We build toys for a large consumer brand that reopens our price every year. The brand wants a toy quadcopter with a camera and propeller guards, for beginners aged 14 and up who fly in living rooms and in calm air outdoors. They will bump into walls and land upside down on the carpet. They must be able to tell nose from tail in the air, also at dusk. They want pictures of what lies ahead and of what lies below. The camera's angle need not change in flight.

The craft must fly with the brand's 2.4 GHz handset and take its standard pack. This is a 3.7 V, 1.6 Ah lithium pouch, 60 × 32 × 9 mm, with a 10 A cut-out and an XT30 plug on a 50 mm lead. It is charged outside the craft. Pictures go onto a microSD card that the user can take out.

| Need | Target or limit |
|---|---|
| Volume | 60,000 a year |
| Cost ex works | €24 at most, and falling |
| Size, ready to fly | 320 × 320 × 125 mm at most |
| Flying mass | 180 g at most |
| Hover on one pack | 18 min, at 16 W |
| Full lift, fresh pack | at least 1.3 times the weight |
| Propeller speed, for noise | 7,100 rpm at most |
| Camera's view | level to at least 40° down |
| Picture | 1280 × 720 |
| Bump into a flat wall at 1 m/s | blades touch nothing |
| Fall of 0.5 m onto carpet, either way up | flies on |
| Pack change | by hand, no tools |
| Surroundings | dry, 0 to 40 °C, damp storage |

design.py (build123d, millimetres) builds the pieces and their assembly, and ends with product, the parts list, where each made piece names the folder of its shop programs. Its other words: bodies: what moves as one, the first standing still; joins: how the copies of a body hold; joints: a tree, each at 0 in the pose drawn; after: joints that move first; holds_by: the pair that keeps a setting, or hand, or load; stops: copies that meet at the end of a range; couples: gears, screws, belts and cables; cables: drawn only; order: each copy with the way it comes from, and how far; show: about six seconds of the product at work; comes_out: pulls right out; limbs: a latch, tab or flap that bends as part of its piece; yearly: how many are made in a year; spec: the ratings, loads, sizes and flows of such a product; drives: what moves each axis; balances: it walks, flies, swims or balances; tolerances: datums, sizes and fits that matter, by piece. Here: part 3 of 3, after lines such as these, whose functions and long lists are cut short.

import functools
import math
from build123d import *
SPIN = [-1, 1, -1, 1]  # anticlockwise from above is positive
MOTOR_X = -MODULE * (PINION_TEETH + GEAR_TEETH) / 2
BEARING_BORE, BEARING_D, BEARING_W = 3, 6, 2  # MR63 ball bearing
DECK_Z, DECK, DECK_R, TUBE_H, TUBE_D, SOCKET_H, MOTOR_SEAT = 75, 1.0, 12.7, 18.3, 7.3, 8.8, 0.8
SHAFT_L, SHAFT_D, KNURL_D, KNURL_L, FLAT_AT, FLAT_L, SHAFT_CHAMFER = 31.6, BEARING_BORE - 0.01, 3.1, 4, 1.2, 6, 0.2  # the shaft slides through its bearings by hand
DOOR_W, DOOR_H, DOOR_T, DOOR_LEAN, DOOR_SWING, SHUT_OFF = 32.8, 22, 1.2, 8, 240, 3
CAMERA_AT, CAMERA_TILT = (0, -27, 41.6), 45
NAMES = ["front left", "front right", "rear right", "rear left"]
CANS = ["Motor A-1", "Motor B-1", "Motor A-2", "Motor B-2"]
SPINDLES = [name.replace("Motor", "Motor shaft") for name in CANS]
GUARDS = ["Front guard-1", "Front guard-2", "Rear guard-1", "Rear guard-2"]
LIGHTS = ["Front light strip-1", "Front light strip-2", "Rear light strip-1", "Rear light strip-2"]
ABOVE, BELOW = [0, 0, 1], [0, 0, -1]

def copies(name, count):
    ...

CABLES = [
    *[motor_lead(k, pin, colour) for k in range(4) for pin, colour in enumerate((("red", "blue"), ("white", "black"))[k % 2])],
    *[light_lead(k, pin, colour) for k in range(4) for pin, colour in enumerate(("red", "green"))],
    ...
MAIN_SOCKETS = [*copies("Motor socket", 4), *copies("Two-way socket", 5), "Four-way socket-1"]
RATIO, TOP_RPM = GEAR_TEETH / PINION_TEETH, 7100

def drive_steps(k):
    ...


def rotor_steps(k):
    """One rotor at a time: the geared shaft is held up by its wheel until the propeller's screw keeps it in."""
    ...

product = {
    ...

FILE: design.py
    "stops": [
        {"joint": "camera tilt", "at": 0, "between": ["Camera front-1", "Camera bracket-1"]},
        {"joint": "camera tilt", "at": CAMERA_TILT, "between": ["Camera front-1", "Camera bracket-1"]},
        {"joint": "battery door", "at": 0, "between": ["Battery door-1", "Bay cover-1"]},
        {"joint": "battery door", "at": DOOR_SWING, "between": ["Battery door-1", "Lower shell-1"]},
        {"joint": "cell", "at": 0, "between": ["Battery-1", "Lower shell-1"]},
    ],
    "couples": [{"follows": f"{NAMES[k]} motor", "drive": f"{NAMES[k]} rotor", "ratio": -RATIO, "between": [f"Pinion-{k + 1}", f"Main gear-{k + 1}"]} for k in range(4)],
    # On a full cell a motor takes 1.9 A at 36,000 rpm; through 11:56 that is 6 mN m at 7,100 rpm, and 0.62 N of lift. Hover takes 3.9 mN m at 5,700 rpm.
    "drives": [{"joint": f"{NAMES[k]} rotor", "by": [CANS[k], SPINDLES[k]], "rated": 0.0045, "peak": 0.006, "speed": TOP_RPM * 6, "brake": False} for k in range(4)],
    "balances": True,
    "cables": CABLES,
    "order": [
        {"put": ["Lower shell-1"]},
        {"put": copies("Light lens", 4), "from": ABOVE, "travel": 25},
        {"put": LIGHTS, "from": ABOVE, "travel": 25},
        {"put": copies("Strip screw", 4), "from": ABOVE, "travel": 25},
        {"put": ["Power switch-1", "Switch lever-1"], "from": ABOVE, "travel": 35},
        {"put": ["Camera socket-1"], "from": ABOVE, "travel": 35},
        {"group": "door", "steps": [{"put": ["Battery door-1"]}, {"put": ["Door foam-1"], "from": [0, -1, 0], "travel": 15}]},
        {"put": ["@door"], "from": ABOVE, "travel": 30},
        {"put": ["Bay cover-1"], "from": ABOVE, "travel": 30},
        {"group": "board", "steps": [{"put": ["Main board-1"]}, {"put": [*MAIN_SOCKETS, "Aerial-1", "Barometer foam-1"], "from": ABOVE, "travel": 10}]},
        {"put": ["@board"], "from": ABOVE, "travel": 20},
        {"put": copies("Board screw", 4), "from": ABOVE, "travel": 20},
        *[step for k in range(4) for step in drive_steps(k)],
        {"put": [socket.replace("socket", "plug") for socket in MAIN_SOCKETS], "from": ABOVE, "travel": 12},  # and the leads are pressed into their forks
        {"put": ["Upper shell-1"], "from": ABOVE, "travel": 30},
        {"put": copies("Pod screw", 8) + copies("Shell screw", 4), "from": BELOW, "travel": 35},
        {"put": GUARDS, "from": ABOVE, "travel": 30},
        {"put": copies("Guard screw", 4), "from": BELOW, "travel": 20},
        {"put": copies("Guard rod", 4), "from": ABOVE, "travel": 20},
        {"put": copies("Rod screw", 8), "from": ABOVE, "travel": 20},
        *[step for k in range(4) for step in rotor_steps(k)],
        {"group": "camera board", "steps": [{"put": ["Camera board-1"]}, {"put": ["Four-way socket-2"], "from": [0, 1, 0], "travel": 8}, {"put": ["Four-way plug-2"], "from": [0, 1, 0], "travel": 8}]},
        {"group": "cube", "steps": [
            {"put": ["Camera front-1"]},
            {"put": ["Lens module-1"], "from": [0, 1, 0], "travel": 25},
            {"put": ["@camera board"], "from": [0, 1, 0], "travel": 15},
            {"put": ["Camera back-1"], "from": [0, 1, 0], "travel": 15},
            {"put": copies("Camera screw", 2), "from": [0, 1, 0], "travel": 25}]},
        {"group": "camera", "steps": [
            {"put": ["Camera bracket-1"]},
            {"put": ["Friction ring-1"], "from": [1, 0, 0], "travel": 10},
            {"put": ["@cube"], "from": [1, 0, 0], "travel": 20},
            {"put": ["Drum cap-1"], "from": [-1, 0, 0], "travel": 15},
            {"put": ["Drum screw-1"], "from": [-1, 0, 0], "travel": 15}]},
        {"put": ["@camera"], "from": BELOW, "travel": 20},
        {"put": copies("Bracket screw", 2), "from": BELOW, "travel": 15},
        {"put": ["Camera plug-1"], "from": BELOW, "travel": 12},
        {"put": copies("Skid", 2), "from": BELOW, "travel": 15},
        {"put": copies("Skid screw", 4), "from": BELOW, "travel": 15},
        {"group": "pair", "steps": [{"put": ["Battery plug-1"]}, {"put": ["Battery socket-1"], "from": [-1, 0, 0], "travel": 10}]},
        {"group": "pack", "steps": [{"put": ["Battery-1"]}, {"put": ["@pair"], "from": ABOVE, "travel": 10}]},
        {"put": ["@pack"], "from": [0, 1, 0], "travel": 75},  # last, through the open door
    ],
    "tolerances": {
        "Rotor shaft": {"features": [{"at": [SHAFT_D / 2, 0, SHAFT_L / 2], "size": "h6"}]},
        "Motor carrier": {"datums": [[DECK_R - 0.5, 0, 0], [0, 0, BEARING_W / 2]], "features": [{"at": [MOTOR_X, 0, SOCKET_H / 2], "position": 0.14}]},  # the gears' centres
    },
    "show": [
        {"move": {"power": 2}, "seconds": 0.4},
        {"light": True, "seconds": 0.4},
        {"move": {"camera tilt": CAMERA_TILT}, "seconds": 1},
        {"move": {f"{NAMES[k]} rotor": SPIN[k] * 1440 for k in range(4)}, "seconds": 3.5, "steady": True},
        {"move": {"camera tilt": 0}, "seconds": 0.8},
    ],
    "spec": {
        "grams": 158,
        "size": [291, 291, 113],
        "volts": 3.7, "watts": 16, "run_hours": 0.3, "use": "toy", "rpm": TOP_RPM,
    },
}
